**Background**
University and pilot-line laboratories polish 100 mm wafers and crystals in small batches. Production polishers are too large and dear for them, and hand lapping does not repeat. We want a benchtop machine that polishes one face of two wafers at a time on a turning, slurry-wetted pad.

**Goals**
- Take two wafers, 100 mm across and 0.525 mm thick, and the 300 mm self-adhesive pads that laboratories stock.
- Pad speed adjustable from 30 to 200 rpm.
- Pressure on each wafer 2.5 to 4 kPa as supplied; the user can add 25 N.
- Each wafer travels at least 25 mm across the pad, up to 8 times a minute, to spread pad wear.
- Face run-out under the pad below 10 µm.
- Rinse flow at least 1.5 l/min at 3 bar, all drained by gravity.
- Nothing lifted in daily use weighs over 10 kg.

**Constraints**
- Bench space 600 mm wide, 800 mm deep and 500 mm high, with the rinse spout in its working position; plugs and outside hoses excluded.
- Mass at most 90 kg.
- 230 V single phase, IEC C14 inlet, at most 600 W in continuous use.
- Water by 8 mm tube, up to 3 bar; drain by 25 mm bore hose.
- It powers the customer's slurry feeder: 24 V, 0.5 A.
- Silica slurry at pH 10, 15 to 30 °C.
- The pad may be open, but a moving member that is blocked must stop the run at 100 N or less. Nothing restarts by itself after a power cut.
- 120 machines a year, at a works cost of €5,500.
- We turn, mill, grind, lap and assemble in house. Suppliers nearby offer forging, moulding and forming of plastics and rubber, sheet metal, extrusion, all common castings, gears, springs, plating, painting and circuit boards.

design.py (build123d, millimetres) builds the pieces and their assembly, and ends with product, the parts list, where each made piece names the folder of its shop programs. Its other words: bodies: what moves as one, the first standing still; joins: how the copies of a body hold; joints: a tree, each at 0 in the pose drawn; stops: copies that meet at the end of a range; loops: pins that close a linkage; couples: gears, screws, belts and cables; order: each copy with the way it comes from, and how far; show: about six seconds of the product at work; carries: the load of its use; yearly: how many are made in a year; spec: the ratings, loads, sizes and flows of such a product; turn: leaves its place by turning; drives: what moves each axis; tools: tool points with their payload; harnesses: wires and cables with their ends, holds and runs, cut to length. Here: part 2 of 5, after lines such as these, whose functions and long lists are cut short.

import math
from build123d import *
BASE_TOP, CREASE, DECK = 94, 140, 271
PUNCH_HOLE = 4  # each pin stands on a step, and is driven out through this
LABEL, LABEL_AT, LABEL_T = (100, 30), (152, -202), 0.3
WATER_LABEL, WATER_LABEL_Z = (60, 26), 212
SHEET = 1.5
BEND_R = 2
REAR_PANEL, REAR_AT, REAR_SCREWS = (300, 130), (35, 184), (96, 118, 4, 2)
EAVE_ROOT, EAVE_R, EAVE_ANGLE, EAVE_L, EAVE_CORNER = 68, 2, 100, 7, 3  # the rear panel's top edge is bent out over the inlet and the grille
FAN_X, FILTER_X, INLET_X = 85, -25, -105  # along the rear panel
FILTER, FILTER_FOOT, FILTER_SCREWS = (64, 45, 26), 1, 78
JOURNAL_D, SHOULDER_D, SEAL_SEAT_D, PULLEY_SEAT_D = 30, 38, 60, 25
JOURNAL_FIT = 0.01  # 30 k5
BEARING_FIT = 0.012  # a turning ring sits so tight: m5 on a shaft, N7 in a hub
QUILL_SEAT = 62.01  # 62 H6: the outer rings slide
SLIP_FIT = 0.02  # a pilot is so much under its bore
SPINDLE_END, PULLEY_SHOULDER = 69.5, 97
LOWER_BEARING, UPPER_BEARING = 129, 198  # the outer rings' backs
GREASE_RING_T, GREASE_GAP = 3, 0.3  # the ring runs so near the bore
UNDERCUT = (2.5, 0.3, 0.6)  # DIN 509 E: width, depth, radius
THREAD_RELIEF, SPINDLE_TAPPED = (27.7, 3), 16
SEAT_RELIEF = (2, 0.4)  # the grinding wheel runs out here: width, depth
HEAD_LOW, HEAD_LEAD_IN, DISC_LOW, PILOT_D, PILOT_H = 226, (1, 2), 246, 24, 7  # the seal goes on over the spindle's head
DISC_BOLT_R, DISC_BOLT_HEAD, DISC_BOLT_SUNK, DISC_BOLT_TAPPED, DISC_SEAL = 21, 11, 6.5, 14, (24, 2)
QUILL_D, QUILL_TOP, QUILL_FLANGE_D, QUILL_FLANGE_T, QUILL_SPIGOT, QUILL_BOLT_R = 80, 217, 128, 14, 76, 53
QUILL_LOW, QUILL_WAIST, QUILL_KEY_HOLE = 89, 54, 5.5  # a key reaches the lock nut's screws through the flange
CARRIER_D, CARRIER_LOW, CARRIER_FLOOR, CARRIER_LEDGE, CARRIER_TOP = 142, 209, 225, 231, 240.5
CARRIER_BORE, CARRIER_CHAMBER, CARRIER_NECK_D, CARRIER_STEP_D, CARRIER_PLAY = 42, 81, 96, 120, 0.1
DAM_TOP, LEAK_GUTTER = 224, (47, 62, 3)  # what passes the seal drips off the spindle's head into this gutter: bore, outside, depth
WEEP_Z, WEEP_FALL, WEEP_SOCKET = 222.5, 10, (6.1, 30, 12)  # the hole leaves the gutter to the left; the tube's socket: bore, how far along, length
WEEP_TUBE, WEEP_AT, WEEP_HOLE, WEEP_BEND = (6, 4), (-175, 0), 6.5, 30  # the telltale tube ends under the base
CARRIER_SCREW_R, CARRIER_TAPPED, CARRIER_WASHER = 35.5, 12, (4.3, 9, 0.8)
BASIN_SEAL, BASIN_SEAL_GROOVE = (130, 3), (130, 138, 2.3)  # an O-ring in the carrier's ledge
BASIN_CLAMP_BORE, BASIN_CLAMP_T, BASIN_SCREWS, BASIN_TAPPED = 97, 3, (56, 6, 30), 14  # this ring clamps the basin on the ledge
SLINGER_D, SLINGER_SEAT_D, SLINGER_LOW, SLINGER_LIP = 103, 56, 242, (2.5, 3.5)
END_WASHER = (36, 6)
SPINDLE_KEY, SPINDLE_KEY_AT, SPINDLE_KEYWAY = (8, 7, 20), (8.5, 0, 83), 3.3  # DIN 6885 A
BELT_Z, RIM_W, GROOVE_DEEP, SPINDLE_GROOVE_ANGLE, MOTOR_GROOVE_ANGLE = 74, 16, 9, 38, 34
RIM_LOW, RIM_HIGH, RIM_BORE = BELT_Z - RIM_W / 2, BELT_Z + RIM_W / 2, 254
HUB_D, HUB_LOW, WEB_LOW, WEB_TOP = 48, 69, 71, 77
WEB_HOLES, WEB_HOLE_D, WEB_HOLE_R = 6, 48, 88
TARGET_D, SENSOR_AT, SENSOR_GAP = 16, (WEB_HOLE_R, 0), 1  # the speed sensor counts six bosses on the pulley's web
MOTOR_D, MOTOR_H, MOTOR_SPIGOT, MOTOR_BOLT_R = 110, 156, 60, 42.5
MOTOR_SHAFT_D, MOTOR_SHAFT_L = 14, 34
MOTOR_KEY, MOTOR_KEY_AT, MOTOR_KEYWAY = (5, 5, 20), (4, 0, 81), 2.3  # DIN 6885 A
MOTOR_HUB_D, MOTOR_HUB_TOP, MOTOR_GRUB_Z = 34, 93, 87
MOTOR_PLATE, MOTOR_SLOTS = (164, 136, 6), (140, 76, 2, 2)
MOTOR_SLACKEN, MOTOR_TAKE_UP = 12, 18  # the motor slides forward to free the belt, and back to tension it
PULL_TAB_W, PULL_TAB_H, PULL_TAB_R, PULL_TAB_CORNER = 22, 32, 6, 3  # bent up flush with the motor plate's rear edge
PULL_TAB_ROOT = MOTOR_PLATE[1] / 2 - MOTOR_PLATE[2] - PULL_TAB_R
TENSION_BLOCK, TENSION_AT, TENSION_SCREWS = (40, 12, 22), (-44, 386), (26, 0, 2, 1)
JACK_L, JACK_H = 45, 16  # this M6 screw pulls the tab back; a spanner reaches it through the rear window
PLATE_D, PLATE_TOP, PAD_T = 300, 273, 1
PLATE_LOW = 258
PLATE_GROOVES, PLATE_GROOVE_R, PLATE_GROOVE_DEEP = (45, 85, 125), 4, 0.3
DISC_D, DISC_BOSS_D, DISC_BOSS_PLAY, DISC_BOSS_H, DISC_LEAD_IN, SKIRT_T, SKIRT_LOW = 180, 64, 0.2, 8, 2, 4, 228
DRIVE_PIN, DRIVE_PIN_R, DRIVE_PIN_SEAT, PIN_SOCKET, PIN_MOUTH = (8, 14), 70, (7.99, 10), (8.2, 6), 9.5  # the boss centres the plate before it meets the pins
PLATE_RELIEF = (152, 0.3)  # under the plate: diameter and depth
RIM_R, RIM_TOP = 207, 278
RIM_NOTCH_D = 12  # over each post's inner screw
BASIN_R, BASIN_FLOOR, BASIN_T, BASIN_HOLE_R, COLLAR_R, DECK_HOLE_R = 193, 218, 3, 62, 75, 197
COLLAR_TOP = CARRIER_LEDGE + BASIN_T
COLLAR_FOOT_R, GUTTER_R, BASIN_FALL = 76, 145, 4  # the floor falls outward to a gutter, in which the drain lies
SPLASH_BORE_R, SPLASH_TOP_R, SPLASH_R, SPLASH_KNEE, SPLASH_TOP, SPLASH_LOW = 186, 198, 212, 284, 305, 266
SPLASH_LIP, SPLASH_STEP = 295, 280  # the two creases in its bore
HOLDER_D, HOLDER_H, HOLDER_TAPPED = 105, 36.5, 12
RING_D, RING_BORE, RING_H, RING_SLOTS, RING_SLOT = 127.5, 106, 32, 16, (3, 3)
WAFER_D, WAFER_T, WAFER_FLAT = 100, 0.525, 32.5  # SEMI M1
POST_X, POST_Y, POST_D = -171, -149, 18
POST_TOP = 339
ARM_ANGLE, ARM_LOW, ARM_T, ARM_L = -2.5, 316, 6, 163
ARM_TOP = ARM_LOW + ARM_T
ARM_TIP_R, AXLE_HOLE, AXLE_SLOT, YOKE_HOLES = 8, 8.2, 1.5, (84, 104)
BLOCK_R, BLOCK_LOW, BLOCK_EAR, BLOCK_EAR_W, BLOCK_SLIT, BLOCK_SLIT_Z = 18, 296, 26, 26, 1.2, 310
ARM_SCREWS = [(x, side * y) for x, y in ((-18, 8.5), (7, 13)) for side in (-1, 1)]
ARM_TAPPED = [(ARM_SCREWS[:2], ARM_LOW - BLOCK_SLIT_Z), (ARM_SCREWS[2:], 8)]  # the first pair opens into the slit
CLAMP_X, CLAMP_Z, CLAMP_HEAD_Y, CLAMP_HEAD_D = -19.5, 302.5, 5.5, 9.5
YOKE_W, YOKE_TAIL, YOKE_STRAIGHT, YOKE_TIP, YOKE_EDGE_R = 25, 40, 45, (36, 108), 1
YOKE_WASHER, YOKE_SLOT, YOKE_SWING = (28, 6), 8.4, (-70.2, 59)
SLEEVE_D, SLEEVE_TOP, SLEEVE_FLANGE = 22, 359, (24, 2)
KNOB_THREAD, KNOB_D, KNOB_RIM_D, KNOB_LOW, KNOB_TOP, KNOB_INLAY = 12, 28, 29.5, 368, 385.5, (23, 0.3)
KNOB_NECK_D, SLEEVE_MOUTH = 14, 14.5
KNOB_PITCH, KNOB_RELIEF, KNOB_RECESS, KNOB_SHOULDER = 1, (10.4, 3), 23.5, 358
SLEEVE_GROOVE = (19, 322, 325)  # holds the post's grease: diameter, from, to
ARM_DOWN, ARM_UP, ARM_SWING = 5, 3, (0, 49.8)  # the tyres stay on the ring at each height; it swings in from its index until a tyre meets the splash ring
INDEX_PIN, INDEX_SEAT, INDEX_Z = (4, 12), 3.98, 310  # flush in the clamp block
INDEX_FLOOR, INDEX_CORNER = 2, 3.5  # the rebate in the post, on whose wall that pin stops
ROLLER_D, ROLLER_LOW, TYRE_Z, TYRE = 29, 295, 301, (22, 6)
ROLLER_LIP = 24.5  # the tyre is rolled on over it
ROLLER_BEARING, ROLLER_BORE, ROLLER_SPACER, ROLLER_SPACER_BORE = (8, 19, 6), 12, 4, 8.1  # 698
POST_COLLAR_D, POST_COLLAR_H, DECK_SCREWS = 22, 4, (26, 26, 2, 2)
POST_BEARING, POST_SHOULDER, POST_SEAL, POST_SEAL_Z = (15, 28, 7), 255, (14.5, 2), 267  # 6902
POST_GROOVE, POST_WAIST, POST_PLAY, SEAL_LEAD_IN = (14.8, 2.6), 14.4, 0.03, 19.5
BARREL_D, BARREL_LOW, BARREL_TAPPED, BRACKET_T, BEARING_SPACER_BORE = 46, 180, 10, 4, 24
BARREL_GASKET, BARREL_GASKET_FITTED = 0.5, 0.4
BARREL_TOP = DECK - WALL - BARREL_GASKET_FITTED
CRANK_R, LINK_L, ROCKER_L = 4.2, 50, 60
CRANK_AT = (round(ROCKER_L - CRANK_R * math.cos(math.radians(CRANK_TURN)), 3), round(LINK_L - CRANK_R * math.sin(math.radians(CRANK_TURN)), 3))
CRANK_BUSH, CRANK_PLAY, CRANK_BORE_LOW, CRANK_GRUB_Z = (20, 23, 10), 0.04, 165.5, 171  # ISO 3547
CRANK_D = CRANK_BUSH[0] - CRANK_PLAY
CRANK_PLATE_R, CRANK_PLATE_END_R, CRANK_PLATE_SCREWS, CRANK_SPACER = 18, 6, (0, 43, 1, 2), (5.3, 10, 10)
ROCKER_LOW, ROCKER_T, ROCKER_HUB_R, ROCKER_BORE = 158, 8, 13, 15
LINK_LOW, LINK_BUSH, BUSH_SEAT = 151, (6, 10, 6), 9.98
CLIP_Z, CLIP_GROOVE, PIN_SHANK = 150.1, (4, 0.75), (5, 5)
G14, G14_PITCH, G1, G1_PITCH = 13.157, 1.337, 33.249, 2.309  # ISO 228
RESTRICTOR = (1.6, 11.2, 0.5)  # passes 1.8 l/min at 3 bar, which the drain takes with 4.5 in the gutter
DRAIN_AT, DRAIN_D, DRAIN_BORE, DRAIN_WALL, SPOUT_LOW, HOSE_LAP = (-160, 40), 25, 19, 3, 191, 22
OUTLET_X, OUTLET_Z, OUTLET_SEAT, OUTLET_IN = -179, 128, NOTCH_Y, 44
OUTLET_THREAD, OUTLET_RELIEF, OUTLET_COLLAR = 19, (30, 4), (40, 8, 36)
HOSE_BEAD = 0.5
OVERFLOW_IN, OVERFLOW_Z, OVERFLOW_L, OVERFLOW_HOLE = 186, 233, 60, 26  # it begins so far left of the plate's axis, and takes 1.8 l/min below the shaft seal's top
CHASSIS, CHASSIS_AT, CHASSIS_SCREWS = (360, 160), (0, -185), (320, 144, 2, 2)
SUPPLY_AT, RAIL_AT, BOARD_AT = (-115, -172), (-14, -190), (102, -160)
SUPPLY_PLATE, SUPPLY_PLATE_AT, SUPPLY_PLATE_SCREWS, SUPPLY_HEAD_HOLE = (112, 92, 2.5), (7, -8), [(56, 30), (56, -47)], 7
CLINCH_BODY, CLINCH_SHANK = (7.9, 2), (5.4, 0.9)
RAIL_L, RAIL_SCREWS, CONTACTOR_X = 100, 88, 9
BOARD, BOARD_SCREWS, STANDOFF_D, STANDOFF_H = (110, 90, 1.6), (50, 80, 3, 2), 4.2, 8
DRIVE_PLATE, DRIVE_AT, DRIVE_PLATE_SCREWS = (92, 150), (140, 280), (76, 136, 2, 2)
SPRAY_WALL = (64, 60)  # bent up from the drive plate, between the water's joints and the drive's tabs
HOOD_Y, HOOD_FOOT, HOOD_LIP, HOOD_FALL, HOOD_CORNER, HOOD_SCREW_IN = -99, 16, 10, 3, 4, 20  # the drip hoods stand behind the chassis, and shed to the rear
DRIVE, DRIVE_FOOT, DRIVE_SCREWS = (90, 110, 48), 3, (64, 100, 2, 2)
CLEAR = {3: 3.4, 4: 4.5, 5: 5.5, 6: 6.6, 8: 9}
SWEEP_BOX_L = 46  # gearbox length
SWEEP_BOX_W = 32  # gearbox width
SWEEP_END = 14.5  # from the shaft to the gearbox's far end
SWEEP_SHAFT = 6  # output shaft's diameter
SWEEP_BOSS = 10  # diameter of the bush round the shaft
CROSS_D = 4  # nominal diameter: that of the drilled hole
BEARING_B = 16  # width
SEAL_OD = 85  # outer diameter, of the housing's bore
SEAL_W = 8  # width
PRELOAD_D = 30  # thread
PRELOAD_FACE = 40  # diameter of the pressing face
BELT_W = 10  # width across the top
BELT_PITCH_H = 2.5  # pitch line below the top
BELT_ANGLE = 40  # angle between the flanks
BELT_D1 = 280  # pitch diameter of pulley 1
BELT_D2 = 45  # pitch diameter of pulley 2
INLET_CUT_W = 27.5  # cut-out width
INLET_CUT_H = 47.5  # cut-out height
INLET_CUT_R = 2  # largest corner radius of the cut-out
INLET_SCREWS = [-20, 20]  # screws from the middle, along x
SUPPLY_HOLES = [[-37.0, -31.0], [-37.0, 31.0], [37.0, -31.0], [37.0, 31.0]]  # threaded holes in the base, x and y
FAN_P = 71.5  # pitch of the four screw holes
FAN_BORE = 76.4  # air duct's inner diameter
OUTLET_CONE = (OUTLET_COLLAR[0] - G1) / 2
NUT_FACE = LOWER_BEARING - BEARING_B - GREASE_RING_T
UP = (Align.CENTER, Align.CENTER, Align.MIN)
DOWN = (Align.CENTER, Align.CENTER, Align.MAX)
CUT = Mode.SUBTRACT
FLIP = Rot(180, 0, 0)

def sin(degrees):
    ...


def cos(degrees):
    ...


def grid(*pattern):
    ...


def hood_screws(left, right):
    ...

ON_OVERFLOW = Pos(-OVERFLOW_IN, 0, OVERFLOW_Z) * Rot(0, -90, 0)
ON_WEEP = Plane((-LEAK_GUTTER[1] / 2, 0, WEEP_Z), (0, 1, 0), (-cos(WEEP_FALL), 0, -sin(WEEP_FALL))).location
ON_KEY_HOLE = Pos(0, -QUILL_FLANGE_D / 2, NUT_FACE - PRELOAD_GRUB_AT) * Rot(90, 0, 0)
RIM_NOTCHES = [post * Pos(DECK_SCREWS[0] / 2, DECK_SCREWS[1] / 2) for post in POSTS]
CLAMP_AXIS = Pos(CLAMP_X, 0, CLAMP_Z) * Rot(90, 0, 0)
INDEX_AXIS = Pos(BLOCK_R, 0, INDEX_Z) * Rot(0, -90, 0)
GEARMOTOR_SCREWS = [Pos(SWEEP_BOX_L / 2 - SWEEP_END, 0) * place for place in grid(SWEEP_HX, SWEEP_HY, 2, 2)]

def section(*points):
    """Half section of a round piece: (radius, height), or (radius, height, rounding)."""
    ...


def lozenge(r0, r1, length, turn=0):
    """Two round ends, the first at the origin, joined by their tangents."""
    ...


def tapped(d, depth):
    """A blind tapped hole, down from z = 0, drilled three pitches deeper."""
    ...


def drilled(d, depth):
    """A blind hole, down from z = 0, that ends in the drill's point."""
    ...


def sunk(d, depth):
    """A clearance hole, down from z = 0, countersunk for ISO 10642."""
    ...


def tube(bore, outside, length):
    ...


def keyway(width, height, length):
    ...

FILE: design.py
def rear_panel_outline(eave_length=0):
    """The rear panel from behind, with so much of its eave lying flat."""
    width, height = REAR_PANEL
    with BuildSketch() as outline:
        with Locations((0, -height / 2)):
            Rectangle(width, height / 2 + EAVE_ROOT + eave_length, align=(Align.CENTER, Align.MIN))
        fillet(outline.vertices().group_by(Axis.Y)[0], 5)
        with GridLocations(*REAR_SCREWS):
            Circle(CLEAR[4] / 2, mode=CUT)
        for y in range(-32, 33, 8):  # the fan blows out through this grille
            with Locations((FAN_X, y)):
                SlotOverall(round(math.sqrt(FAN_BORE**2 - 4 * y * y)), 5, mode=CUT)
        with Locations((FAN_X, 0)), GridLocations(FAN_P, FAN_P, 2, 2):
            Circle(CLEAR[4] / 2, mode=CUT)
        with Locations((FILTER_X, 0)), GridLocations(FILTER_SCREWS, 0, 2, 1):
            Circle(CLEAR[4] / 2, mode=CUT)
        with Locations((INLET_X, 0)):  # IEC 60320 C14 inlet with switch and fuse
            RectangleRounded(INLET_CUT_W, INLET_CUT_H, INLET_CUT_R, mode=CUT)
            with Locations(*[(x, 0) for x in INLET_SCREWS]):
                Circle(CLEAR[3] / 2, mode=CUT)
    return outline.sketch


def make_rear_panel():
    bend = Axis((0, EAVE_ROOT, SHEET + EAVE_R), (1, 0, 0))
    with BuildPart() as panel:
        extrude(rear_panel_outline(), SHEET)
        root = panel.faces().sort_by(Axis.Y)[-1]
        revolve(root, bend, EAVE_ANGLE)
        extrude(root.rotate(bend, EAVE_ANGLE), EAVE_L)
        fillet(panel.faces().sort_by(Axis.Z)[-1].edges().sort_by(SortBy.LENGTH)[:2], EAVE_CORNER)
    return panel.part


def film_label(length, width):
    with BuildPart() as film:
        with BuildSketch():
            RectangleRounded(length, width, 1.5)
        extrude(amount=LABEL_T)
    return film.part


def make_warning_label():
    return film_label(*LABEL)


def make_water_label():
    return film_label(*WATER_LABEL)


# Spindle and belt drive


def make_spindle_housing():
    seat, waist, flange_top = QUILL_SEAT / 2, QUILL_WAIST / 2, BASE_TOP + QUILL_FLANGE_T
    spigot, (width, depth) = (QUILL_SPIGOT - SLIP_FIT) / 2, SEAT_RELIEF
    with BuildPart() as housing:
        revolve(section((seat + 1, QUILL_LOW), (spigot - 1, QUILL_LOW), (spigot, QUILL_LOW + 1), (spigot, BASE_TOP),
                        (QUILL_FLANGE_D / 2, BASE_TOP), (QUILL_FLANGE_D / 2, flange_top - 1), (QUILL_FLANGE_D / 2 - 1, flange_top),
                        (QUILL_D / 2, flange_top, 4), (QUILL_D / 2, QUILL_TOP - 1), (QUILL_D / 2 - 1, QUILL_TOP),
                        (seat + 0.4, QUILL_TOP), (seat, QUILL_TOP - 1), (seat, UPPER_BEARING), (waist, UPPER_BEARING), (waist, LOWER_BEARING),
                        (seat, LOWER_BEARING), (seat, NUT_FACE - 1), (seat + 1, NUT_FACE - 4)), Axis.Z)
        with Locations((0, 0, UPPER_BEARING), (0, 0, LOWER_BEARING - width)):
            Cylinder(seat + depth, width, align=UP, mode=CUT)
        with Locations((0, 0, BASE_TOP)), PolarLocations(QUILL_BOLT_R, 4, 45):
            Cylinder(CLEAR[8] / 2, QUILL_FLANGE_T, align=UP, mode=CUT)
        with Locations((0, 0, QUILL_TOP)), PolarLocations(CARRIER_SCREW_R, 4, 45):
            add(tapped(4, CARRIER_TAPPED), mode=CUT)
        with Locations(ON_KEY_HOLE):
            Cylinder(QUILL_KEY_HOLE / 2, QUILL_FLANGE_D / 2, align=DOWN, mode=CUT)
    return housing.part


def make_seal_carrier():  # closes the basin's middle; its own screws lie under the shaft seal, its dam under the spindle's head, and the clamp ring's holes are blind
    r, step, neck, seat, chamber, bore = CARRIER_D / 2, CARRIER_STEP_D / 2, CARRIER_NECK_D / 2, SEAL_OD / 2, CARRIER_CHAMBER / 2, CARRIER_BORE / 2
    register, seal_low, gutter = (QUILL_D + CARRIER_PLAY) / 2, CARRIER_TOP - SEAL_W, LEAK_GUTTER[1] / 2
    with BuildPart() as carrier:
        revolve(section((bore, QUILL_TOP), (register, QUILL_TOP), (register, CARRIER_LOW + 0.5), (register + 0.5, CARRIER_LOW), (r - 0.5, CARRIER_LOW), (r, CARRIER_LOW + 0.5),
                        (r, CARRIER_LEDGE), (step, CARRIER_LEDGE), (step, COLLAR_TOP), (neck, COLLAR_TOP), (neck, CARRIER_TOP), (seat + 0.3, CARRIER_TOP),
                        (seat, CARRIER_TOP - 0.8), (seat, seal_low), (chamber, seal_low), (chamber, CARRIER_FLOOR), (gutter, CARRIER_FLOOR), (gutter, DAM_TOP), (bore, DAM_TOP)), Axis.Z)
        with Locations(Pos(0, 0, DAM_TOP) * FLIP):
            add(tube(*LEAK_GUTTER), mode=CUT)
        with Locations(ON_WEEP * Pos(0, 0, sum(WEEP_SOCKET[1:]))):  # the weep hole, and the telltale tube's socket
            add(drilled(WEEP_TUBE[1], sum(WEEP_SOCKET[1:]) + WEEP_TUBE[1]), mode=CUT)
            add(drilled(WEEP_SOCKET[0], WEEP_SOCKET[2]), mode=CUT)
        with Locations((0, 0, QUILL_TOP)), PolarLocations(CARRIER_SCREW_R, 4, 45):
            Cylinder(CLEAR[4] / 2, CARRIER_FLOOR - QUILL_TOP, align=UP, mode=CUT)
        with Locations(Pos(0, 0, CARRIER_LEDGE) * FLIP):
            add(tube(*BASIN_SEAL_GROOVE), mode=CUT)
        with Locations((0, 0, COLLAR_TOP)), PolarLocations(*BASIN_SCREWS):
            add(tapped(4, BASIN_TAPPED), mode=CUT)
    return carrier.part


def make_spindle_spacer():  # as long as the housing between its shoulders, so that the nut, run up tight, gives the matched bearings their preload
    return tube(JOURNAL_D + 0.1, SHOULDER_D, UPPER_BEARING - LOWER_BEARING)


def make_grease_ring():  # keeps grease from the belt, and its dust from the lower bearing; its land bears on the inner ring only
    bore, land, r = JOURNAL_D / 2 + 0.04, PRELOAD_FACE / 2, QUILL_SEAT / 2 - GREASE_GAP
    with BuildPart() as ring:
        revolve(section((bore, 0), (r, 0), (r, GREASE_RING_T - 0.5), (land + 0.5, GREASE_RING_T - 0.5), (land, GREASE_RING_T), (bore, GREASE_RING_T)), Axis.Z)
    return ring.part


def undercut(r, shoulder, side=-1):
    """The end of a ground diameter under a shoulder (-1) or over it (1), from below upward."""
    width, depth, radius = UNDERCUT
    return [(r - depth, shoulder, radius), (r - depth, shoulder + side * width / 2), (r, shoulder + side * width)][::side]


def make_spindle():
    end, journal, seal, pilot = (PULLEY_SEAT_D - SLIP_FIT) / 2, (JOURNAL_D + JOURNAL_FIT) / 2, SEAL_SEAT_D / 2, (PILOT_D - SLIP_FIT) / 2
    crest, neck, neck_top = PRELOAD_D / 2, THREAD_RELIEF[0] / 2, NUT_FACE + 0.5
    shoulder, top = UPPER_BEARING + BEARING_B, DISC_LOW + PILOT_H
    collar, slinger, (lead, lead_h) = SHOULDER_D / 2, SLINGER_SEAT_D / 2, HEAD_LEAD_IN
    with BuildPart() as spindle:
        revolve(section((0, SPINDLE_END), (end - 1, SPINDLE_END), (end, SPINDLE_END + 1), *undercut(end, PULLEY_SHOULDER),
                        (crest - 1, PULLEY_SHOULDER), (crest, PULLEY_SHOULDER + 1), (crest, neck_top - THREAD_RELIEF[1] - 2),  # M30 x 1.5
                        (neck, neck_top - THREAD_RELIEF[1]), (neck, neck_top, 0.6), (journal - 0.3, neck_top), (journal, neck_top + 1),
                        (journal, LOWER_BEARING + 2), (journal - 0.5, LOWER_BEARING + 4), (journal - 0.5, UPPER_BEARING - 4), (journal, UPPER_BEARING - 2),
                        *undercut(journal, shoulder), (collar, shoulder), (collar, HEAD_LOW, 2), (seal - 1, HEAD_LOW), (seal, HEAD_LOW + 1),
                        (seal, SLINGER_LOW - lead_h), (seal - lead, SLINGER_LOW), (slinger, SLINGER_LOW), (slinger, DISC_LOW - 0.5), (slinger - 0.5, DISC_LOW),
                        *undercut(pilot, DISC_LOW, 1), (pilot, top - 1), (pilot - 1, top), (0, top)), Axis.Z)
        with Locations((0, 0, DISC_LOW)), PolarLocations(DISC_BOLT_R, 4, 45):
            add(tapped(6, DISC_BOLT_TAPPED), mode=CUT)
        with Locations((0, 0, top)):  # it is ground between centres
            Cone(0, 2.5, 2.5, align=DOWN, mode=CUT)
        with Locations(SPINDLE_KEY_AT):
            add(keyway(*SPINDLE_KEY), mode=CUT)
        with Locations(Pos(0, 0, SPINDLE_END) * FLIP):
            add(tapped(8, SPINDLE_TAPPED), mode=CUT)
    return spindle.part


def make_slinger():  # roofs the seal; the drive disc keeps it on its step
    bore, r, top, (lip, drop) = SLINGER_SEAT_D / 2 - 0.04, SLINGER_D / 2, DISC_LOW - 0.2, SLINGER_LIP
    with BuildPart() as slinger:
        revolve(section((bore + 0.5, SLINGER_LOW), (r - lip, SLINGER_LOW), (r - lip, SLINGER_LOW - drop), (r, SLINGER_LOW - drop), (r, SLINGER_LOW + 2),
                        (bore + 4, top), (bore, top), (bore, SLINGER_LOW + 0.5)), Axis.Z)
    return slinger.part


def belt_groove(datum_d, angle):
    """The rim of a pulley for a Z belt (ISO 4183), from below upward. The belt's flanks close to this angle as it bends."""
    r, slope = datum_d / 2 + BELT_PITCH_H, math.tan(math.radians(angle / 2))
    mouth = BELT_W / 2 - BELT_PITCH_H * (math.tan(math.radians(BELT_ANGLE / 2)) - slope)
    floor = mouth - GROOVE_DEEP * slope
    return [(r, RIM_LOW), (r, BELT_Z - mouth), (r - GROOVE_DEEP, BELT_Z - floor), (r - GROOVE_DEEP, BELT_Z + floor), (r, BELT_Z + mouth), (r, RIM_HIGH)]


def pulley_casting(stock=0):
    """Hub, web and rim, with stock on the faces that are turned; the mould parts at the web's underside."""
    hub, rim, r, slope = HUB_D / 2, RIM_BORE / 2, BELT_D1 / 2 + BELT_PITCH_H + stock, 0.1 * stock
    with BuildPart() as casting:
        revolve(section((0, HUB_LOW - stock), (hub - stock, HUB_LOW - stock), (hub + 2, WEB_LOW, 3), (rim - 0.5, WEB_LOW, 3), (rim + slope, RIM_LOW - stock),
                        (r, RIM_LOW - stock), (r + 2 * slope, WEB_LOW), (r, RIM_HIGH + stock), (rim + slope, RIM_HIGH + stock), (rim - 0.5, WEB_TOP, 3),
                        (hub + 2, WEB_TOP, 4), (hub - slope, PULLEY_SHOULDER + stock), (0, PULLEY_SHOULDER + stock)), Axis.Z)
        with BuildPart(mode=Mode.PRIVATE) as target:
            revolve(section((0, WEB_LOW), (TARGET_D, WEB_LOW), (TARGET_D, WEB_TOP), (TARGET_D / 2 + 0.5, WEB_TOP, 3),
                            (TARGET_D / 2 - slope, RIM_HIGH + stock), (0, RIM_HIGH + stock)), Axis.Z)
        with PolarLocations(WEB_HOLE_R, WEB_HOLES):
            add(target.part)
        with Locations((0, 0, WEB_LOW)), PolarLocations(WEB_HOLE_R, WEB_HOLES, 180 / WEB_HOLES):
            Cone(WEB_HOLE_D / 2, WEB_HOLE_D / 2 + 0.5, WEB_TOP - WEB_LOW, align=UP, mode=CUT)
    return casting.part


def make_spindle_pulley():
    bore = PULLEY_SEAT_D / 2
    with BuildPart() as pulley:
        add(pulley_casting())
        revolve(section(*belt_groove(BELT_D1, SPINDLE_GROOVE_ANGLE)[1:-1]), Axis.Z, mode=CUT)
        revolve(section((0, HUB_LOW), (bore, HUB_LOW), (bore, PULLEY_SHOULDER - 0.5), (bore + 0.5, PULLEY_SHOULDER), (0, PULLEY_SHOULDER)), Axis.Z, mode=CUT)
        with BuildSketch(Plane.XY.offset(HUB_LOW)):
            Rectangle(bore + SPINDLE_KEYWAY, SPINDLE_KEY[0], align=(Align.MIN, Align.CENTER))
        extrude(amount=PULLEY_SHOULDER - HUB_LOW, mode=CUT)
    return pulley.part


def make_end_washer():
    with BuildPart() as washer:
        Cylinder(END_WASHER[0] / 2, END_WASHER[1], align=DOWN)
        chamfer(washer.edges().filter_by(GeomType.CIRCLE), 0.5)
        add(sunk(8, END_WASHER[1]), mode=CUT)
    return washer.part


def make_motor_pulley():
    bore, hub = MOTOR_SHAFT_D / 2, MOTOR_HUB_D / 2
    with BuildPart() as pulley:
        revolve(section((bore, RIM_LOW), *belt_groove(BELT_D2, MOTOR_GROOVE_ANGLE), (hub, RIM_HIGH), (hub, MOTOR_HUB_TOP - 0.5), (hub - 0.5, MOTOR_HUB_TOP),
                        (bore + 0.2, MOTOR_HUB_TOP), (bore, MOTOR_HUB_TOP - 0.5)), Axis.Z)
        with BuildSketch(Plane.XY.offset(RIM_LOW)):
            Rectangle(bore + MOTOR_KEYWAY, MOTOR_KEY[0], align=(Align.MIN, Align.CENTER))
        extrude(amount=MOTOR_HUB_TOP - RIM_LOW, mode=CUT)
        with Locations(Pos(0, 0, MOTOR_GRUB_Z) * Rot(0, 90, 0)):  # tapped M5, over the key
            Cylinder(5 / 2, MOTOR_HUB_D, align=UP, mode=CUT)
    return pulley.part


def motor_plate_outline(tab_length=0):
    """The motor plate from above, with so much of its tab lying flat."""
    relief = MOTOR_PLATE[2]
    with BuildSketch() as outline:
        RectangleRounded(*MOTOR_PLATE[:2], 8)
        with Locations((TENSION_AT[0], PULL_TAB_ROOT)):
            Rectangle(PULL_TAB_W + 2 * relief, MOTOR_PLATE[1], align=(Align.CENTER, Align.MIN), mode=CUT)
            with GridLocations(PULL_TAB_W + relief, 0, 2, 1):
                Circle(relief / 2, mode=CUT)
            if tab_length:
                Rectangle(PULL_TAB_W, tab_length, align=(Align.CENTER, Align.MIN))
        Circle(MOTOR_SPIGOT / 2 + 0.2, mode=CUT)
        with Locations((0, (MOTOR_SLACKEN - MOTOR_TAKE_UP) / 2)), GridLocations(*MOTOR_SLOTS):
            SlotCenterToCenter(MOTOR_SLACKEN + MOTOR_TAKE_UP, CLEAR[8], rotation=90, mode=CUT)
    return outline.sketch


def make_motor_plate():
    t = MOTOR_PLATE[2]
    x, outside = TENSION_AT[0], PULL_TAB_R + t
    with BuildPart() as plate:
        extrude(motor_plate_outline(), t)
        revolve(plate.faces().sort_by_distance((x, PULL_TAB_ROOT, t / 2))[0], Axis((0, PULL_TAB_ROOT, outside), (1, 0, 0)), 90)
        extrude(plate.faces().sort_by(Axis.Z)[-1], PULL_TAB_H - outside)
        fillet(plate.edges().filter_by(Axis.Y).group_by(Axis.Z)[-1], PULL_TAB_CORNER)
        with Locations(Pos(x, PULL_TAB_ROOT + outside, JACK_H) * Rot(-90, 0, 0)):  # tapped M6
            Cylinder(6 / 2, t, align=DOWN, mode=CUT)
        with Locations(FLIP), PolarLocations(MOTOR_BOLT_R, 4, 45):
            add(sunk(6, t), mode=CUT)
    return plate.part


def make_tension_block():
    with BuildPart() as block:
        Box(*TENSION_BLOCK, align=UP)
        with GridLocations(*TENSION_SCREWS):
            Hole(CLEAR[6] / 2)
        with Locations(Pos(0, 0, JACK_H) * Rot(90, 0, 0)):
            Hole(CLEAR[6] / 2)
    return block.part


# Plate, basin and work


def make_drive_disc():
    r, boss, pilot, top = DISC_D / 2, (DISC_BOSS_D - DISC_BOSS_PLAY) / 2, PILOT_D / 2, PLATE_LOW + DISC_BOSS_H
    seal_r, seal_top = DISC_SEAL[0] / 2 + 1.35 * DISC_SEAL[1], DISC_LOW + 0.8 * DISC_SEAL[1]
    with BuildPart() as disc:
        revolve(section((0, DISC_LOW + PILOT_H + 0.5), (pilot, DISC_LOW + PILOT_H + 0.5), (pilot, seal_top), (seal_r, seal_top), (seal_r, DISC_LOW),
                        (r - SKIRT_T, DISC_LOW), (r - SKIRT_T, SKIRT_LOW), (r, SKIRT_LOW), (r, PLATE_LOW - 1), (r - 1, PLATE_LOW),
                        (boss, PLATE_LOW), (boss, top - DISC_LEAD_IN), (boss - DISC_LEAD_IN, top), (0, top)), Axis.Z)
        with Locations((0, 0, top)), PolarLocations(DISC_BOLT_R, 4, 45):
            CounterBoreHole(CLEAR[6] / 2, DISC_BOLT_HEAD / 2, DISC_BOLT_SUNK)
        with Locations((0, 0, PLATE_LOW)), PolarLocations(DRIVE_PIN_R, 3):
            CounterBoreHole(PUNCH_HOLE / 2, DRIVE_PIN_SEAT[0] / 2, DRIVE_PIN_SEAT[1])
    return disc.part


def make_plate():
    r, height, recess, (relief_d, relief) = PLATE_D / 2, PLATE_TOP - PLATE_LOW, DISC_BOSS_D / 2, PLATE_RELIEF
    with BuildPart() as plate:  # the pins slide on its relieved middle, never on the ground face
        revolve(section((0, DISC_BOSS_H + 1), (recess, DISC_BOSS_H + 1), (recess, 1), (recess + 1 - relief, relief), (relief_d / 2, relief), (relief_d / 2 + 1, 0),
                        (r - 0.5, 0), (r, 0.5), (r, height - 0.5), (r - 0.5, height), (0, height)), Axis.Z)
        with Locations((0, 0, height - PLATE_GROOVE_DEEP + PLATE_GROOVE_R)):
            for radius in PLATE_GROOVES:
                Torus(radius, PLATE_GROOVE_R, mode=CUT)
        with PolarLocations(DRIVE_PIN_R, 3), Locations(Pos(0, 0, relief) * FLIP):
            add(drilled(*PIN_SOCKET), mode=CUT)
            Cone(0, PIN_MOUTH / 2, PIN_MOUTH / 2, align=DOWN, mode=CUT)
    return plate.part


def make_pad():
    with BuildPart() as pad:
        Cylinder(PLATE_D / 2, PAD_T, align=UP)
    return pad.part


def basin_underside():
    """The side of the basin that lies on the forming tool, from the collar outward."""
    t, under = BASIN_T, BASIN_FLOOR - BASIN_T
    return [(COLLAR_R, CARRIER_LEDGE, 2), (COLLAR_FOOT_R, under + BASIN_FALL, 8), (GUTTER_R, under), (BASIN_R - 0.2, under, 11),
            (BASIN_R + t - 0.2, RIM_TOP - t, 1), (RIM_R - t - 0.2, RIM_TOP - t, 1), (RIM_R - t + 0.1, DECK)]


def make_basin():
    t = BASIN_T
    with BuildPart() as basin:
        revolve(section((RIM_R, DECK), (RIM_R - 0.5, RIM_TOP, 4), (BASIN_R, RIM_TOP, 4), (BASIN_R - t, BASIN_FLOOR, 8), (GUTTER_R, BASIN_FLOOR),
                        (COLLAR_FOOT_R + t, BASIN_FLOOR + BASIN_FALL, 5), (COLLAR_R + t, COLLAR_TOP, 5), (BASIN_HOLE_R, COLLAR_TOP), (BASIN_HOLE_R, CARRIER_LEDGE),
                        *basin_underside()), Axis.Z)
        with Locations((*DRAIN_AT, BASIN_FLOOR)):
            Cylinder(DRAIN_D / 2, t, align=DOWN, mode=CUT)
        with Locations(ON_OVERFLOW):
            Cylinder(DRAIN_D / 2, BASIN_R - OVERFLOW_IN + 2 * t, align=UP, mode=CUT)
        with Locations((0, 0, RIM_TOP)):  # the splash ring's seat
            Cylinder(BASIN_R, RIM_TOP - SPLASH_LOW + 1, align=DOWN, mode=CUT)
        with Locations((0, 0, DECK)), Locations(*RIM_NOTCHES):  # the posts' inner screws come out here, once the splash ring is off
            Cylinder(RIM_NOTCH_D / 2, RIM_TOP - DECK, align=UP, mode=CUT)
    return basin.part


def make_basin_clamp_ring():
    with BuildPart() as ring:
        with BuildSketch():
            Circle(CARRIER_D / 2)
            Circle(BASIN_CLAMP_BORE / 2, mode=CUT)
            with PolarLocations(*BASIN_SCREWS):
                Circle(CLEAR[4] / 2, mode=CUT)
        extrude(amount=BASIN_CLAMP_T)
    return ring.part


def make_flow_restrictor():  # the water valve's end holds it in the bulkhead
    return tube(*RESTRICTOR)


def hose_tail(end, side):
    """The lead-in and bead at a tail's end; the tail lies over it (1) or under it (-1)."""
    r = DRAIN_D / 2
    return [(DRAIN_BORE / 2, end), (r - 1, end), (r + HOSE_BEAD, end + 3 * side), (r + HOSE_BEAD, end + 4 * side), (r, end + 5.5 * side)][::side]


def make_drain_spout():  # its spigot is 25 pipe (ISO 727), cemented into the elbow
    r, flange, bore, under = DRAIN_D / 2 - 0.05, DRAIN_D / 2 + 3, DRAIN_BORE / 2, BASIN_FLOOR - BASIN_T
    with BuildPart() as spout:
        revolve(section((bore, SPOUT_LOW), (r - 1, SPOUT_LOW), (r, SPOUT_LOW + 2), (r, under - 3), (flange, under - 3), (flange, under), (r, under), (r, BASIN_FLOOR), (bore, BASIN_FLOOR)), Axis.Z)
    return spout.part


def make_drain_outlet():  # G1 (ISO 228) with a tail for 25 hose at each end
    r, neck, relief, (collar, height, flats) = DRAIN_D / 2, OUTLET_RELIEF[0] / 2, OUTLET_RELIEF[1], OUTLET_COLLAR
    with BuildPart() as outlet:
        revolve(section(*hose_tail(-OUTLET_IN, 1), (r, -OUTLET_THREAD), (neck, -OUTLET_THREAD), (G1 / 2, 1.5 - OUTLET_THREAD), (G1 / 2, -OUTLET_CONE - relief),
                        (neck, -OUTLET_CONE - relief), (neck, -OUTLET_CONE), (G1 / 2, -OUTLET_CONE), (collar / 2, 0), (collar / 2, height), (r, height), *hose_tail(OUTLET_IN, -1)), Axis.Z)
        with GridLocations(flats + 10, 0, 2, 1):  # for a spanner
            Box(10, collar, 2 * height, mode=CUT)
    return outlet.part


def make_overflow_pipe():  # 25 pipe, cemented into the basin's wall, with a tail for 25 hose outside
    r, bore = DRAIN_D / 2, DRAIN_BORE / 2
    with BuildPart() as pipe:
        revolve(section((bore, 0), (r, 0), *hose_tail(OVERFLOW_L, -1)), Axis.Z)
    return pipe.part


def make_splash_ring():
    with BuildPart() as ring:
        revolve(section((SPLASH_BORE_R, SPLASH_TOP), (SPLASH_TOP_R, SPLASH_TOP, 1.5), (SPLASH_R, SPLASH_KNEE, 1.5), (SPLASH_R, RIM_TOP), (BASIN_R - 0.1, RIM_TOP),
                        (BASIN_R - 0.7, SPLASH_LOW), (SPLASH_BORE_R + 3.3, SPLASH_LOW), (SPLASH_BORE_R + 3, SPLASH_STEP - 1), (SPLASH_BORE_R + 2, SPLASH_STEP),
                        (SPLASH_BORE_R + 1.7, SPLASH_LIP - 1.5), (SPLASH_BORE_R + 0.3, SPLASH_LIP)), Axis.Z)
    return ring.part


def make_holder():  # a 100 wafer is waxed to its lapped underside
    with BuildPart() as holder:
        Cylinder(HOLDER_D / 2, HOLDER_H, align=UP)
        chamfer(holder.edges().filter_by(GeomType.CIRCLE), 0.5)
        with Locations((0, 0, HOLDER_H)):  # takes a lifting knob or further weights
            add(tapped(6, HOLDER_TAPPED), mode=CUT)
    return holder.part


def make_conditioning_ring():
    with BuildPart() as ring:
        add(tube(RING_BORE, RING_D, RING_H))
        chamfer(ring.edges().filter_by(GeomType.CIRCLE), 0.5)
        with PolarLocations(RING_BORE / 2, RING_SLOTS):  # slurry passes through these
            Box(RING_D - RING_BORE + 4, *RING_SLOT, align=UP, mode=CUT)
    return ring.part


def make_wafer():
    with BuildPart() as wafer:
        Cylinder(WAFER_D / 2, WAFER_T, align=UP)
        split(bisect_by=Plane.YZ.offset(math.sqrt(WAFER_D**2 - WAFER_FLAT**2) / 2), keep=Keep.BOTTOM)
    return wafer.part


# Sweep drive


def index_rebate():
    """The rebate's outline on its floor; it runs out through the post's side and top."""
    low = INDEX_Z - ARM_DOWN - INDEX_CORNER
    with BuildSketch(Plane.YZ.offset(INDEX_FLOOR)) as outline, Locations((-INDEX_PIN[0] / 2, low)):
        RectangleRounded((POST_D + INDEX_PIN[0]) / 2 + 0.5, POST_TOP + INDEX_CORNER - low, INDEX_CORNER, align=Align.MIN)
    return outline.sketch

def make_post():
    r, journal, end, waist, root = (POST_D - POST_PLAY) / 2, (POST_BEARING[0] + BEARING_FIT) / 2, (ROCKER_BORE - SLIP_FIT) / 2, POST_WAIST / 2, POST_GROOVE[0] / 2
    low, waist_low, waist_top = ROCKER_LOW - 1, BARREL_LOW + POST_BEARING[2] + 1, POST_SHOULDER - POST_BEARING[2] - 1
    groove_low, groove_top = POST_SEAL_Z - POST_GROOVE[1] / 2, POST_SEAL_Z + POST_GROOVE[1] / 2
    with BuildPart() as post:
        revolve(section((0, low), (end - 0.5, low), (end, low + 1), (end, BARREL_LOW - 3), (waist, BARREL_LOW - 1.5), (journal, BARREL_LOW),
                        (journal, waist_low), (waist, waist_low + 2), (waist, waist_top - 2), (journal, waist_top), *undercut(journal, POST_SHOULDER), (r, POST_SHOULDER),
                        (r, groove_low), (root, groove_low), (root, groove_top), (r, groove_top), (r, POST_TOP - 1), (r - 1, POST_TOP), (0, POST_TOP)), Axis.Z)
        with Locations(Pos(0, 0, ROCKER_LOW + ROCKER_T / 2) * Rot(0, 0, -ARM_ANGLE)):
            Cylinder(CROSS_D / 2, POST_D, rotation=(90, 0, 0), mode=CUT)
        extrude(index_rebate(), POST_D / 2, mode=CUT)  # wherever the crank has stopped, the arm cannot be clamped further out than its index
    return post.part


def make_post_barrel():
    r, collar, seat, bore = BARREL_D / 2, POST_COLLAR_D / 2 - 0.05, POST_BEARING[1] / 2, POST_D / 2 + 0.05
    top, ceiling, mouth = DECK + POST_COLLAR_H, POST_SHOULDER + 1, SEAL_LEAD_IN / 2
    with BuildPart() as barrel:  # the post slides in from below with its bearings, and the bracket clamps their outer rings
        revolve(section((seat + 0.3, BARREL_LOW), (r, BARREL_LOW), (r, BARREL_TOP), (collar, BARREL_TOP), (collar, top - 0.5), (collar - 0.5, top), (bore + 0.4, top), (bore, top - 1),
                        (bore, ceiling + (mouth - bore) * cos(30) / sin(30)), (mouth, ceiling), (seat - 2, ceiling),
                        (seat - 2, POST_SHOULDER), (seat, POST_SHOULDER), (seat, BARREL_LOW + 0.5)), Axis.Z)
        with Locations(Pos(0, 0, BARREL_TOP), Pos(0, 0, BARREL_LOW) * FLIP), GridLocations(*DECK_SCREWS):
            add(tapped(4, BARREL_TAPPED), mode=CUT)
    return barrel.part


def make_barrel_gasket():  # seals the deck round the barrel's collar and screws
    with BuildPart() as gasket:
        with BuildSketch():
            Circle(BARREL_D / 2)
            Circle(POST_COLLAR_D / 2, mode=CUT)
            with GridLocations(*DECK_SCREWS):
                Circle(CLEAR[4] / 2, mode=CUT)
        extrude(amount=BARREL_GASKET)
    return gasket.part


def make_bearing_spacer():
    return tube(BEARING_SPACER_BORE, POST_BEARING[1] - 0.2, POST_SHOULDER - BARREL_LOW - 2 * POST_BEARING[2])


def make_rocker_spacer():
    return tube(POST_BEARING[0] + 0.1, POST_D + 0.5, BARREL_LOW - ROCKER_LOW - ROCKER_T)


def make_sweep_bracket():
    edge, (x, y) = BARREL_D / 2, CRANK_AT
    far, side, ear = x + SWEEP_BOX_L - SWEEP_END + 2, SWEEP_BOX_W / 2 + 1, CRANK_PLATE_SCREWS[1] / 2 + 7
    with BuildPart() as bracket:
        with BuildSketch() as outline:
            Polygon((-edge, -edge), (edge, -edge), (far, y - side), (far, y + ear), (x - SWEEP_END - 2, y + ear), (-edge, edge), align=None)
            fillet(outline.vertices(), 6)
            Circle(POST_BEARING[1] / 2 - 2, mode=CUT)
            with Locations(CRANK_AT):
                Circle(SWEEP_BOSS / 2 + 0.5, mode=CUT)
                with GridLocations(*CRANK_PLATE_SCREWS):
                    Circle(CLEAR[5] / 2, mode=CUT)
            with GridLocations(*DECK_SCREWS):
                Circle(CLEAR[4] / 2, mode=CUT)
        extrude(amount=BRACKET_T)
        with Locations(*[Pos(x, y) * place * FLIP for place in GEARMOTOR_SCREWS]):
            add(sunk(3, BRACKET_T), mode=CUT)
    return bracket.part


def make_rocker():
    with BuildPart() as rocker:
        with BuildSketch():
            add(lozenge(ROCKER_HUB_R, 8, ROCKER_L))
            Circle(ROCKER_BORE / 2, mode=CUT)
            with Locations((ROCKER_L, 0)):
                Circle(PIN_SHANK[0] / 2, mode=CUT)
        extrude(amount=ROCKER_T)
        with Locations((0, 0, ROCKER_T / 2)):
            Cylinder(CROSS_D / 2, 3 * ROCKER_HUB_R, rotation=(90, 0, 0), mode=CUT)
    return rocker.part


def make_crank():
    top = BARREL_LOW - BRACKET_T - 1
    with BuildPart() as crank:
        with Locations((0, 0, top)):
            Cylinder(CRANK_D / 2, top - ROCKER_LOW, align=DOWN)
            chamfer(crank.edges().filter_by(GeomType.CIRCLE), 0.5)
            Cylinder(SWEEP_SHAFT / 2, top - CRANK_BORE_LOW, align=DOWN, mode=CUT)
        with Locations((CRANK_R, 0, ROCKER_LOW)):
            Cylinder(PIN_SHANK[0] / 2, PIN_SHANK[1] + 0.5, align=UP, mode=CUT)
            with Locations((0, 0, PIN_SHANK[1] + 0.5)):
                Cone(PIN_SHANK[0] / 2, 0, 0.3 * PIN_SHANK[0], align=UP, mode=CUT)
        with Locations(Pos(0, 0, CRANK_GRUB_Z) * Rot(0, -90, 0)):
            Cylinder(4 / 2, CRANK_D, align=UP, mode=CUT)
    return crank.part


def make_crank_plate():  # its bush takes the link's pull off the gear motor's shaft; it is screwed fast once the crank has centred it
    with BuildPart() as plate:
        with BuildSketch():
            for turn in (90, -90):
                add(lozenge(CRANK_PLATE_R, CRANK_PLATE_END_R, CRANK_PLATE_SCREWS[1] / 2, turn))
            Circle(CRANK_BUSH[1] / 2, mode=CUT)
            with GridLocations(*CRANK_PLATE_SCREWS):  # tapped M5
                Circle(5 / 2, mode=CUT)
        extrude(amount=ROCKER_T)
    return plate.part


def make_link_pin():  # its shank is knurled
    shank, journal, top = PIN_SHANK[0] / 2 + 0.012, LINK_BUSH[0] / 2 - 0.02, ROCKER_LOW + PIN_SHANK[1]
    root, groove_top = CLIP_GROOVE[0] / 2, CLIP_Z + CLIP_GROOVE[1]
    with BuildPart() as pin:  # the groove takes a DIN 6799 clip, size 4
        revolve(section((0, CLIP_Z - 1.5), (journal - 0.4, CLIP_Z - 1.5), (journal, CLIP_Z - 1.1), (journal, CLIP_Z), (root, CLIP_Z), (root, groove_top), (journal, groove_top),
                        (journal, ROCKER_LOW - 0.9), (4.5, ROCKER_LOW - 0.9), (4.5, ROCKER_LOW), (shank, ROCKER_LOW), (shank, top - 0.6), (shank - 0.3, top), (0, top)), Axis.Z)
    return pin.part


def make_link():
    with BuildPart() as link:
        with BuildSketch():
            add(lozenge(9, 9, LINK_L, 90))
            with Locations((0, 0), (0, LINK_L)):
                Circle(BUSH_SEAT / 2, mode=CUT)
        extrude(amount=LINK_BUSH[2])
    return link.part


# Arms


def arm_root():
    """The outline that the clamp block and the arm's root share."""
    with BuildSketch() as outline:
        Circle(BLOCK_R)
        RectangleRounded(BLOCK_EAR, BLOCK_EAR_W, 2, align=(Align.MAX, Align.CENTER))
        fillet(outline.vertices().filter_by_position(Axis.X, -BLOCK_R, 0), 8)
    return outline.sketch


def make_clamp_block():
    height = ARM_LOW - BLOCK_LOW
    with BuildPart() as block:
        extrude(Pos(0, 0, BLOCK_LOW) * arm_root(), height)
        with Locations((0, 0, ARM_LOW)):
            Cylinder(POST_D / 2, height, align=DOWN, mode=CUT)
            Cylinder(SLEEVE_FLANGE[0] / 2, SLEEVE_FLANGE[1], align=DOWN, mode=CUT)
            for screws, depth in ARM_TAPPED:
                with Locations(*screws):
                    add(tapped(3, depth), mode=CUT)
        with Locations((0, 0, BLOCK_SLIT_Z)):  # this slit frees the jaws from the top, which carries the arm
            Box(BLOCK_EAR, 2 * BLOCK_R + 2, BLOCK_SLIT, align=(Align.MAX, Align.CENTER, Align.CENTER), mode=CUT)
        with Locations((0, 0, BLOCK_LOW)):
            Box(BLOCK_EAR, BLOCK_SLIT, height, align=(Align.MAX, Align.CENTER, Align.MIN), mode=CUT)
        with Locations(CLAMP_AXIS):
            Cylinder(5 / 2, BLOCK_R, align=UP, mode=CUT)  # the screw is fast in this jaw
            Cylinder(CLEAR[5] / 2, BLOCK_R, align=DOWN, mode=CUT)
            with Locations((0, 0, CLAMP_HEAD_Y)):
                Cylinder(CLAMP_HEAD_D / 2, BLOCK_R, align=UP, mode=CUT)
        with Locations(INDEX_AXIS):
            Cylinder(INDEX_SEAT / 2, BLOCK_R, align=UP, mode=CUT)
    return block.part


def make_arm():
    with BuildPart() as arm:
        with BuildSketch():
            add(arm_root())
            add(lozenge(BLOCK_R, ARM_TIP_R, ARM_L))
            Circle(SLEEVE_D / 2 + 0.1, mode=CUT)
            with Locations(*ARM_SCREWS):
                Circle(CLEAR[3] / 2, mode=CUT)
            with Locations(*[(x, 0) for x in YOKE_HOLES]):  # tapped M8: the thread bears 11 kN, and the yoke needs 6
                Circle(8 / 2, mode=CUT)
            with Locations((ARM_L, 0)):
                Circle(AXLE_HOLE / 2, mode=CUT)
        extrude(amount=ARM_T)
    return arm.part


def yoke_outline():
    tip, half = Vector(YOKE_TIP), YOKE_W / 2

    def touch(side):
        """Where the arc that goes on from one straight edge meets the round tip."""
        start = Vector(side * half, YOKE_STRAIGHT)
        radius = ((tip - start).length ** 2 - ARM_TIP_R**2) / (2 * (tip.X - start.X + side * ARM_TIP_R))
        return tip + (start + Vector(radius, 0) - tip).normalized() * side * ARM_TIP_R

    with BuildSketch() as outline:
        with BuildLine():
            ThreePointArc((-half, -YOKE_TAIL), (0, -YOKE_TAIL - half), (half, -YOKE_TAIL))
            for side in (1, -1):
                Line((side * half, -YOKE_TAIL), (side * half, YOKE_STRAIGHT))
                edge = TangentArc((side * half, YOKE_STRAIGHT), touch(side), tangent=(0, 1))
            TangentArc(touch(-1), touch(1), tangent=edge % 1)
        make_face()
        with Locations((0, -YOKE_TAIL / 2)):
            SlotCenterToCenter(YOKE_TAIL, YOKE_SLOT, rotation=90, mode=CUT)
        with Locations(tip):
            Circle(AXLE_HOLE / 2, mode=CUT)
    return outline.sketch


def make_yoke():
    with BuildPart() as yoke:
        extrude(yoke_outline(), ARM_T)
        fillet(yoke.faces().sort_by(Axis.Z)[-1].outer_wire().edges(), YOKE_EDGE_R)
    return yoke.part


def make_yoke_washer():
    with BuildPart() as washer:
        add(tube(YOKE_SLOT, *YOKE_WASHER))
        chamfer(washer.edges().group_by(Axis.Z)[-1].sort_by(SortBy.RADIUS)[-1], 1)
    return washer.part


def make_height_sleeve():
    r, bore, flange, low, ceiling = SLEEVE_D / 2, POST_D / 2, SLEEVE_FLANGE[0] / 2 - 0.03, ARM_LOW - SLEEVE_FLANGE[1], POST_TOP + ARM_DOWN
    mouth, stop, (groove_d, groove_low, groove_top) = SLEEVE_MOUTH / 2, KNOB_SHOULDER - ARM_UP, SLEEVE_GROOVE
    with BuildPart() as sleeve:  # tapped M12 x 1
        revolve(section((bore, low), (flange, low), (flange, ARM_LOW), (r, ARM_LOW), (r, SLEEVE_TOP - 1), (r - 1, SLEEVE_TOP),
                        (mouth, SLEEVE_TOP), (mouth, stop), (KNOB_THREAD / 2, stop), (KNOB_THREAD / 2, ceiling), (bore, ceiling)), Axis.Z)
        with Locations((0, 0, groove_low)):  # filled with waterproof grease, on which the arm sinks by its own weight
            Cylinder(groove_d / 2, groove_top - groove_low, align=UP, mode=CUT)
    return sleeve.part


def make_height_screw():
    thread, r, rim, inlay, floor = KNOB_THREAD / 2, KNOB_D / 2, KNOB_RIM_D / 2, KNOB_RECESS / 2, KNOB_TOP - KNOB_INLAY[1]
    neck, relief, relief_low = KNOB_NECK_D / 2, KNOB_RELIEF[0] / 2, KNOB_SHOULDER - KNOB_RELIEF[1]
    with BuildPart() as screw:  # M12 x 1; the neck's shoulder ends the lift, and the rim is knurled
        revolve(section((0, POST_TOP), (thread - 1.5, POST_TOP), (thread, POST_TOP + 1.5), (thread, relief_low), (relief, relief_low), (relief, KNOB_SHOULDER),
                        (neck, KNOB_SHOULDER), (neck, KNOB_LOW), (r - 1, KNOB_LOW), (r, KNOB_LOW + 1), (r, KNOB_TOP - 5), (rim, KNOB_TOP - 4),
                        (rim, KNOB_TOP - 1), (rim - 1, KNOB_TOP), (inlay, KNOB_TOP), (inlay, floor), (0, floor)), Axis.Z)
    return screw.part


def make_knob_inlay():
    with BuildPart() as inlay:
        Cylinder(KNOB_INLAY[0] / 2, KNOB_INLAY[1], align=UP)
    return inlay.part


def roller(under):
    """A roller that hangs from a bar whose underside, z = 0 here, lies at this height."""
    r, lip, seat = ROLLER_D / 2, ROLLER_LIP / 2, (ROLLER_BEARING[1] - BEARING_FIT) / 2
    low, tyre = ROLLER_LOW - under, TYRE_Z - under
    with BuildPart() as wheel:
        revolve(section((seat + 0.5, low), (lip - 0.5, low), (lip, low + 0.5), (lip, tyre), (r, tyre), (r, -1.5), (r - 0.5, -1), (ROLLER_BORE / 2, -1),
                        (ROLLER_BORE / 2, 0.5 - ROLLER_SPACER), (seat - 1.5, 0.5 - ROLLER_SPACER), (seat - 1.5, -ROLLER_SPACER), (seat, -ROLLER_SPACER), (seat, low + 1)), Axis.Z)
        with BuildSketch(Plane.XZ), Locations((TYRE[0] / 2 + TYRE[1], tyre)):
            SlotCenterToCenter(TYRE[1], TYRE[1])
        revolve(axis=Axis.Z, mode=CUT)
    return wheel.part


def make_arm_roller():
    return roller(ARM_LOW)


def make_yoke_roller():
    return roller(ARM_TOP)


def make_roller_axle():
    r, head, top = ROLLER_BEARING[0] / 2, -ROLLER_SPACER - 2 * ROLLER_BEARING[2], ARM_T + 11
    with BuildPart() as axle:  # M8, with a domed end
        revolve(section((0, head - 3), (5.5, head - 3), (5.5, head), (r, head), (r, top - 3.8), (r - 0.8, top - 3), (r - 0.8, top, 2.5), (0, top)), Axis.Z)
        with Locations((0, 0, head - 3)):  # a screwdriver holds it here
            Box(12, AXLE_SLOT, AXLE_SLOT, align=UP, mode=CUT)
    return axle.part


def make_roller_spacer():
    return tube(ROLLER_SPACER_BORE, ROLLER_BORE - 1, ROLLER_SPACER)


# Electrics


def make_chassis():
    with BuildPart() as chassis:
        with BuildSketch():
            with Locations(CHASSIS_AT):
                RectangleRounded(*CHASSIS, 5)
                with GridLocations(*CHASSIS_SCREWS):
                    Circle(CLEAR[4] / 2, mode=CUT)
            with Locations(Location(SUPPLY_AT, -90)):
                with Locations(*map(tuple, SUPPLY_HOLES)):
                    Circle(SUPPLY_HEAD_HOLE / 2, mode=CUT)
                with Locations(*SUPPLY_PLATE_SCREWS):
                    Circle(CLINCH_SHANK[0] / 2, mode=CUT)
            with Locations(RAIL_AT), GridLocations(RAIL_SCREWS, 0, 2, 1):
                Circle(CLEAR[4] / 2, mode=CUT)
            with Locations(BOARD_AT), GridLocations(*BOARD_SCREWS):
                Circle(STANDOFF_D / 2, mode=CUT)
        extrude(amount=SHEET)
    return chassis.part


def make_supply_plate():  # the 24 V supply comes out on it through the front window
    with BuildPart() as plate:
        with BuildSketch():
            with Locations(SUPPLY_PLATE_AT):
                RectangleRounded(*SUPPLY_PLATE[:2], 5)
            with Locations(*map(tuple, SUPPLY_HOLES)):
                Circle(CLEAR[3] / 2, mode=CUT)
            with Locations(*SUPPLY_PLATE_SCREWS):
                Circle(CLEAR[4] / 2, mode=CUT)
        extrude(amount=SUPPLY_PLATE[2])
    return plate.part


def drive_plate_outline(wall_length=0):
    """The drive plate from above, with so much of its spray wall lying flat."""
    corner = Vector(DRIVE_PLATE) / -2
    with BuildSketch() as outline:
        Rectangle(*DRIVE_PLATE)
        fillet(outline.vertices().sort_by_distance(corner)[1:], 5)
        with Locations(corner):
            Rectangle(SPRAY_WALL[0], SHEET + wall_length, align=(Align.MIN, Align.MAX))
        with Locations(*grid(*DRIVE_PLATE_SCREWS), *grid(*DRIVE_SCREWS)):
            Circle(CLEAR[4] / 2, mode=CUT)
    return outline.sketch


def make_drive_plate():
    bend = Axis((0, -DRIVE_PLATE[1] / 2 - SHEET, SHEET + BEND_R), (-1, 0, 0))
    with BuildPart() as plate:
        extrude(drive_plate_outline(), SHEET)
        revolve(plate.faces().sort_by(Axis.Y)[0], bend, 90)
        extrude(plate.faces().sort_by(Axis.Z)[-1], SPRAY_WALL[1])
        fillet(plate.edges().filter_by(Axis.Y).group_by(Axis.Z)[-1], HOOD_CORNER)
    return plate.part


def hood_outlines(ends, height, corners):
    """A drip hood's foot, wall and roof, each lying flat from the bend at which it begins."""
    (left, right), (lip_left, _), (lip_right, _) = ends, corners[0], corners[-1]
    with BuildSketch() as foot:
        with Locations((left, 0)):
            Rectangle(right - left, HOOD_FOOT, align=Align.MIN)
        fillet(foot.vertices().group_by(Axis.Y)[-1], HOOD_CORNER)
        with Locations(*hood_screws(*ends)):
            Circle(CLEAR[4] / 2, mode=CUT)
    with BuildSketch() as wall:
        with Locations((left, -height)):
            Rectangle(right - left, height, align=Align.MIN)
        with Locations((lip_left, -height)):
            Rectangle(lip_right - lip_left, HOOD_LIP, align=Align.MIN)
    with BuildSketch() as roof:
        Polygon(*corners, align=None)
        fillet([corner for corner in roof.vertices() if corner.Y < 0], HOOD_CORNER)
    return foot.sketch, wall.sketch, roof.sketch
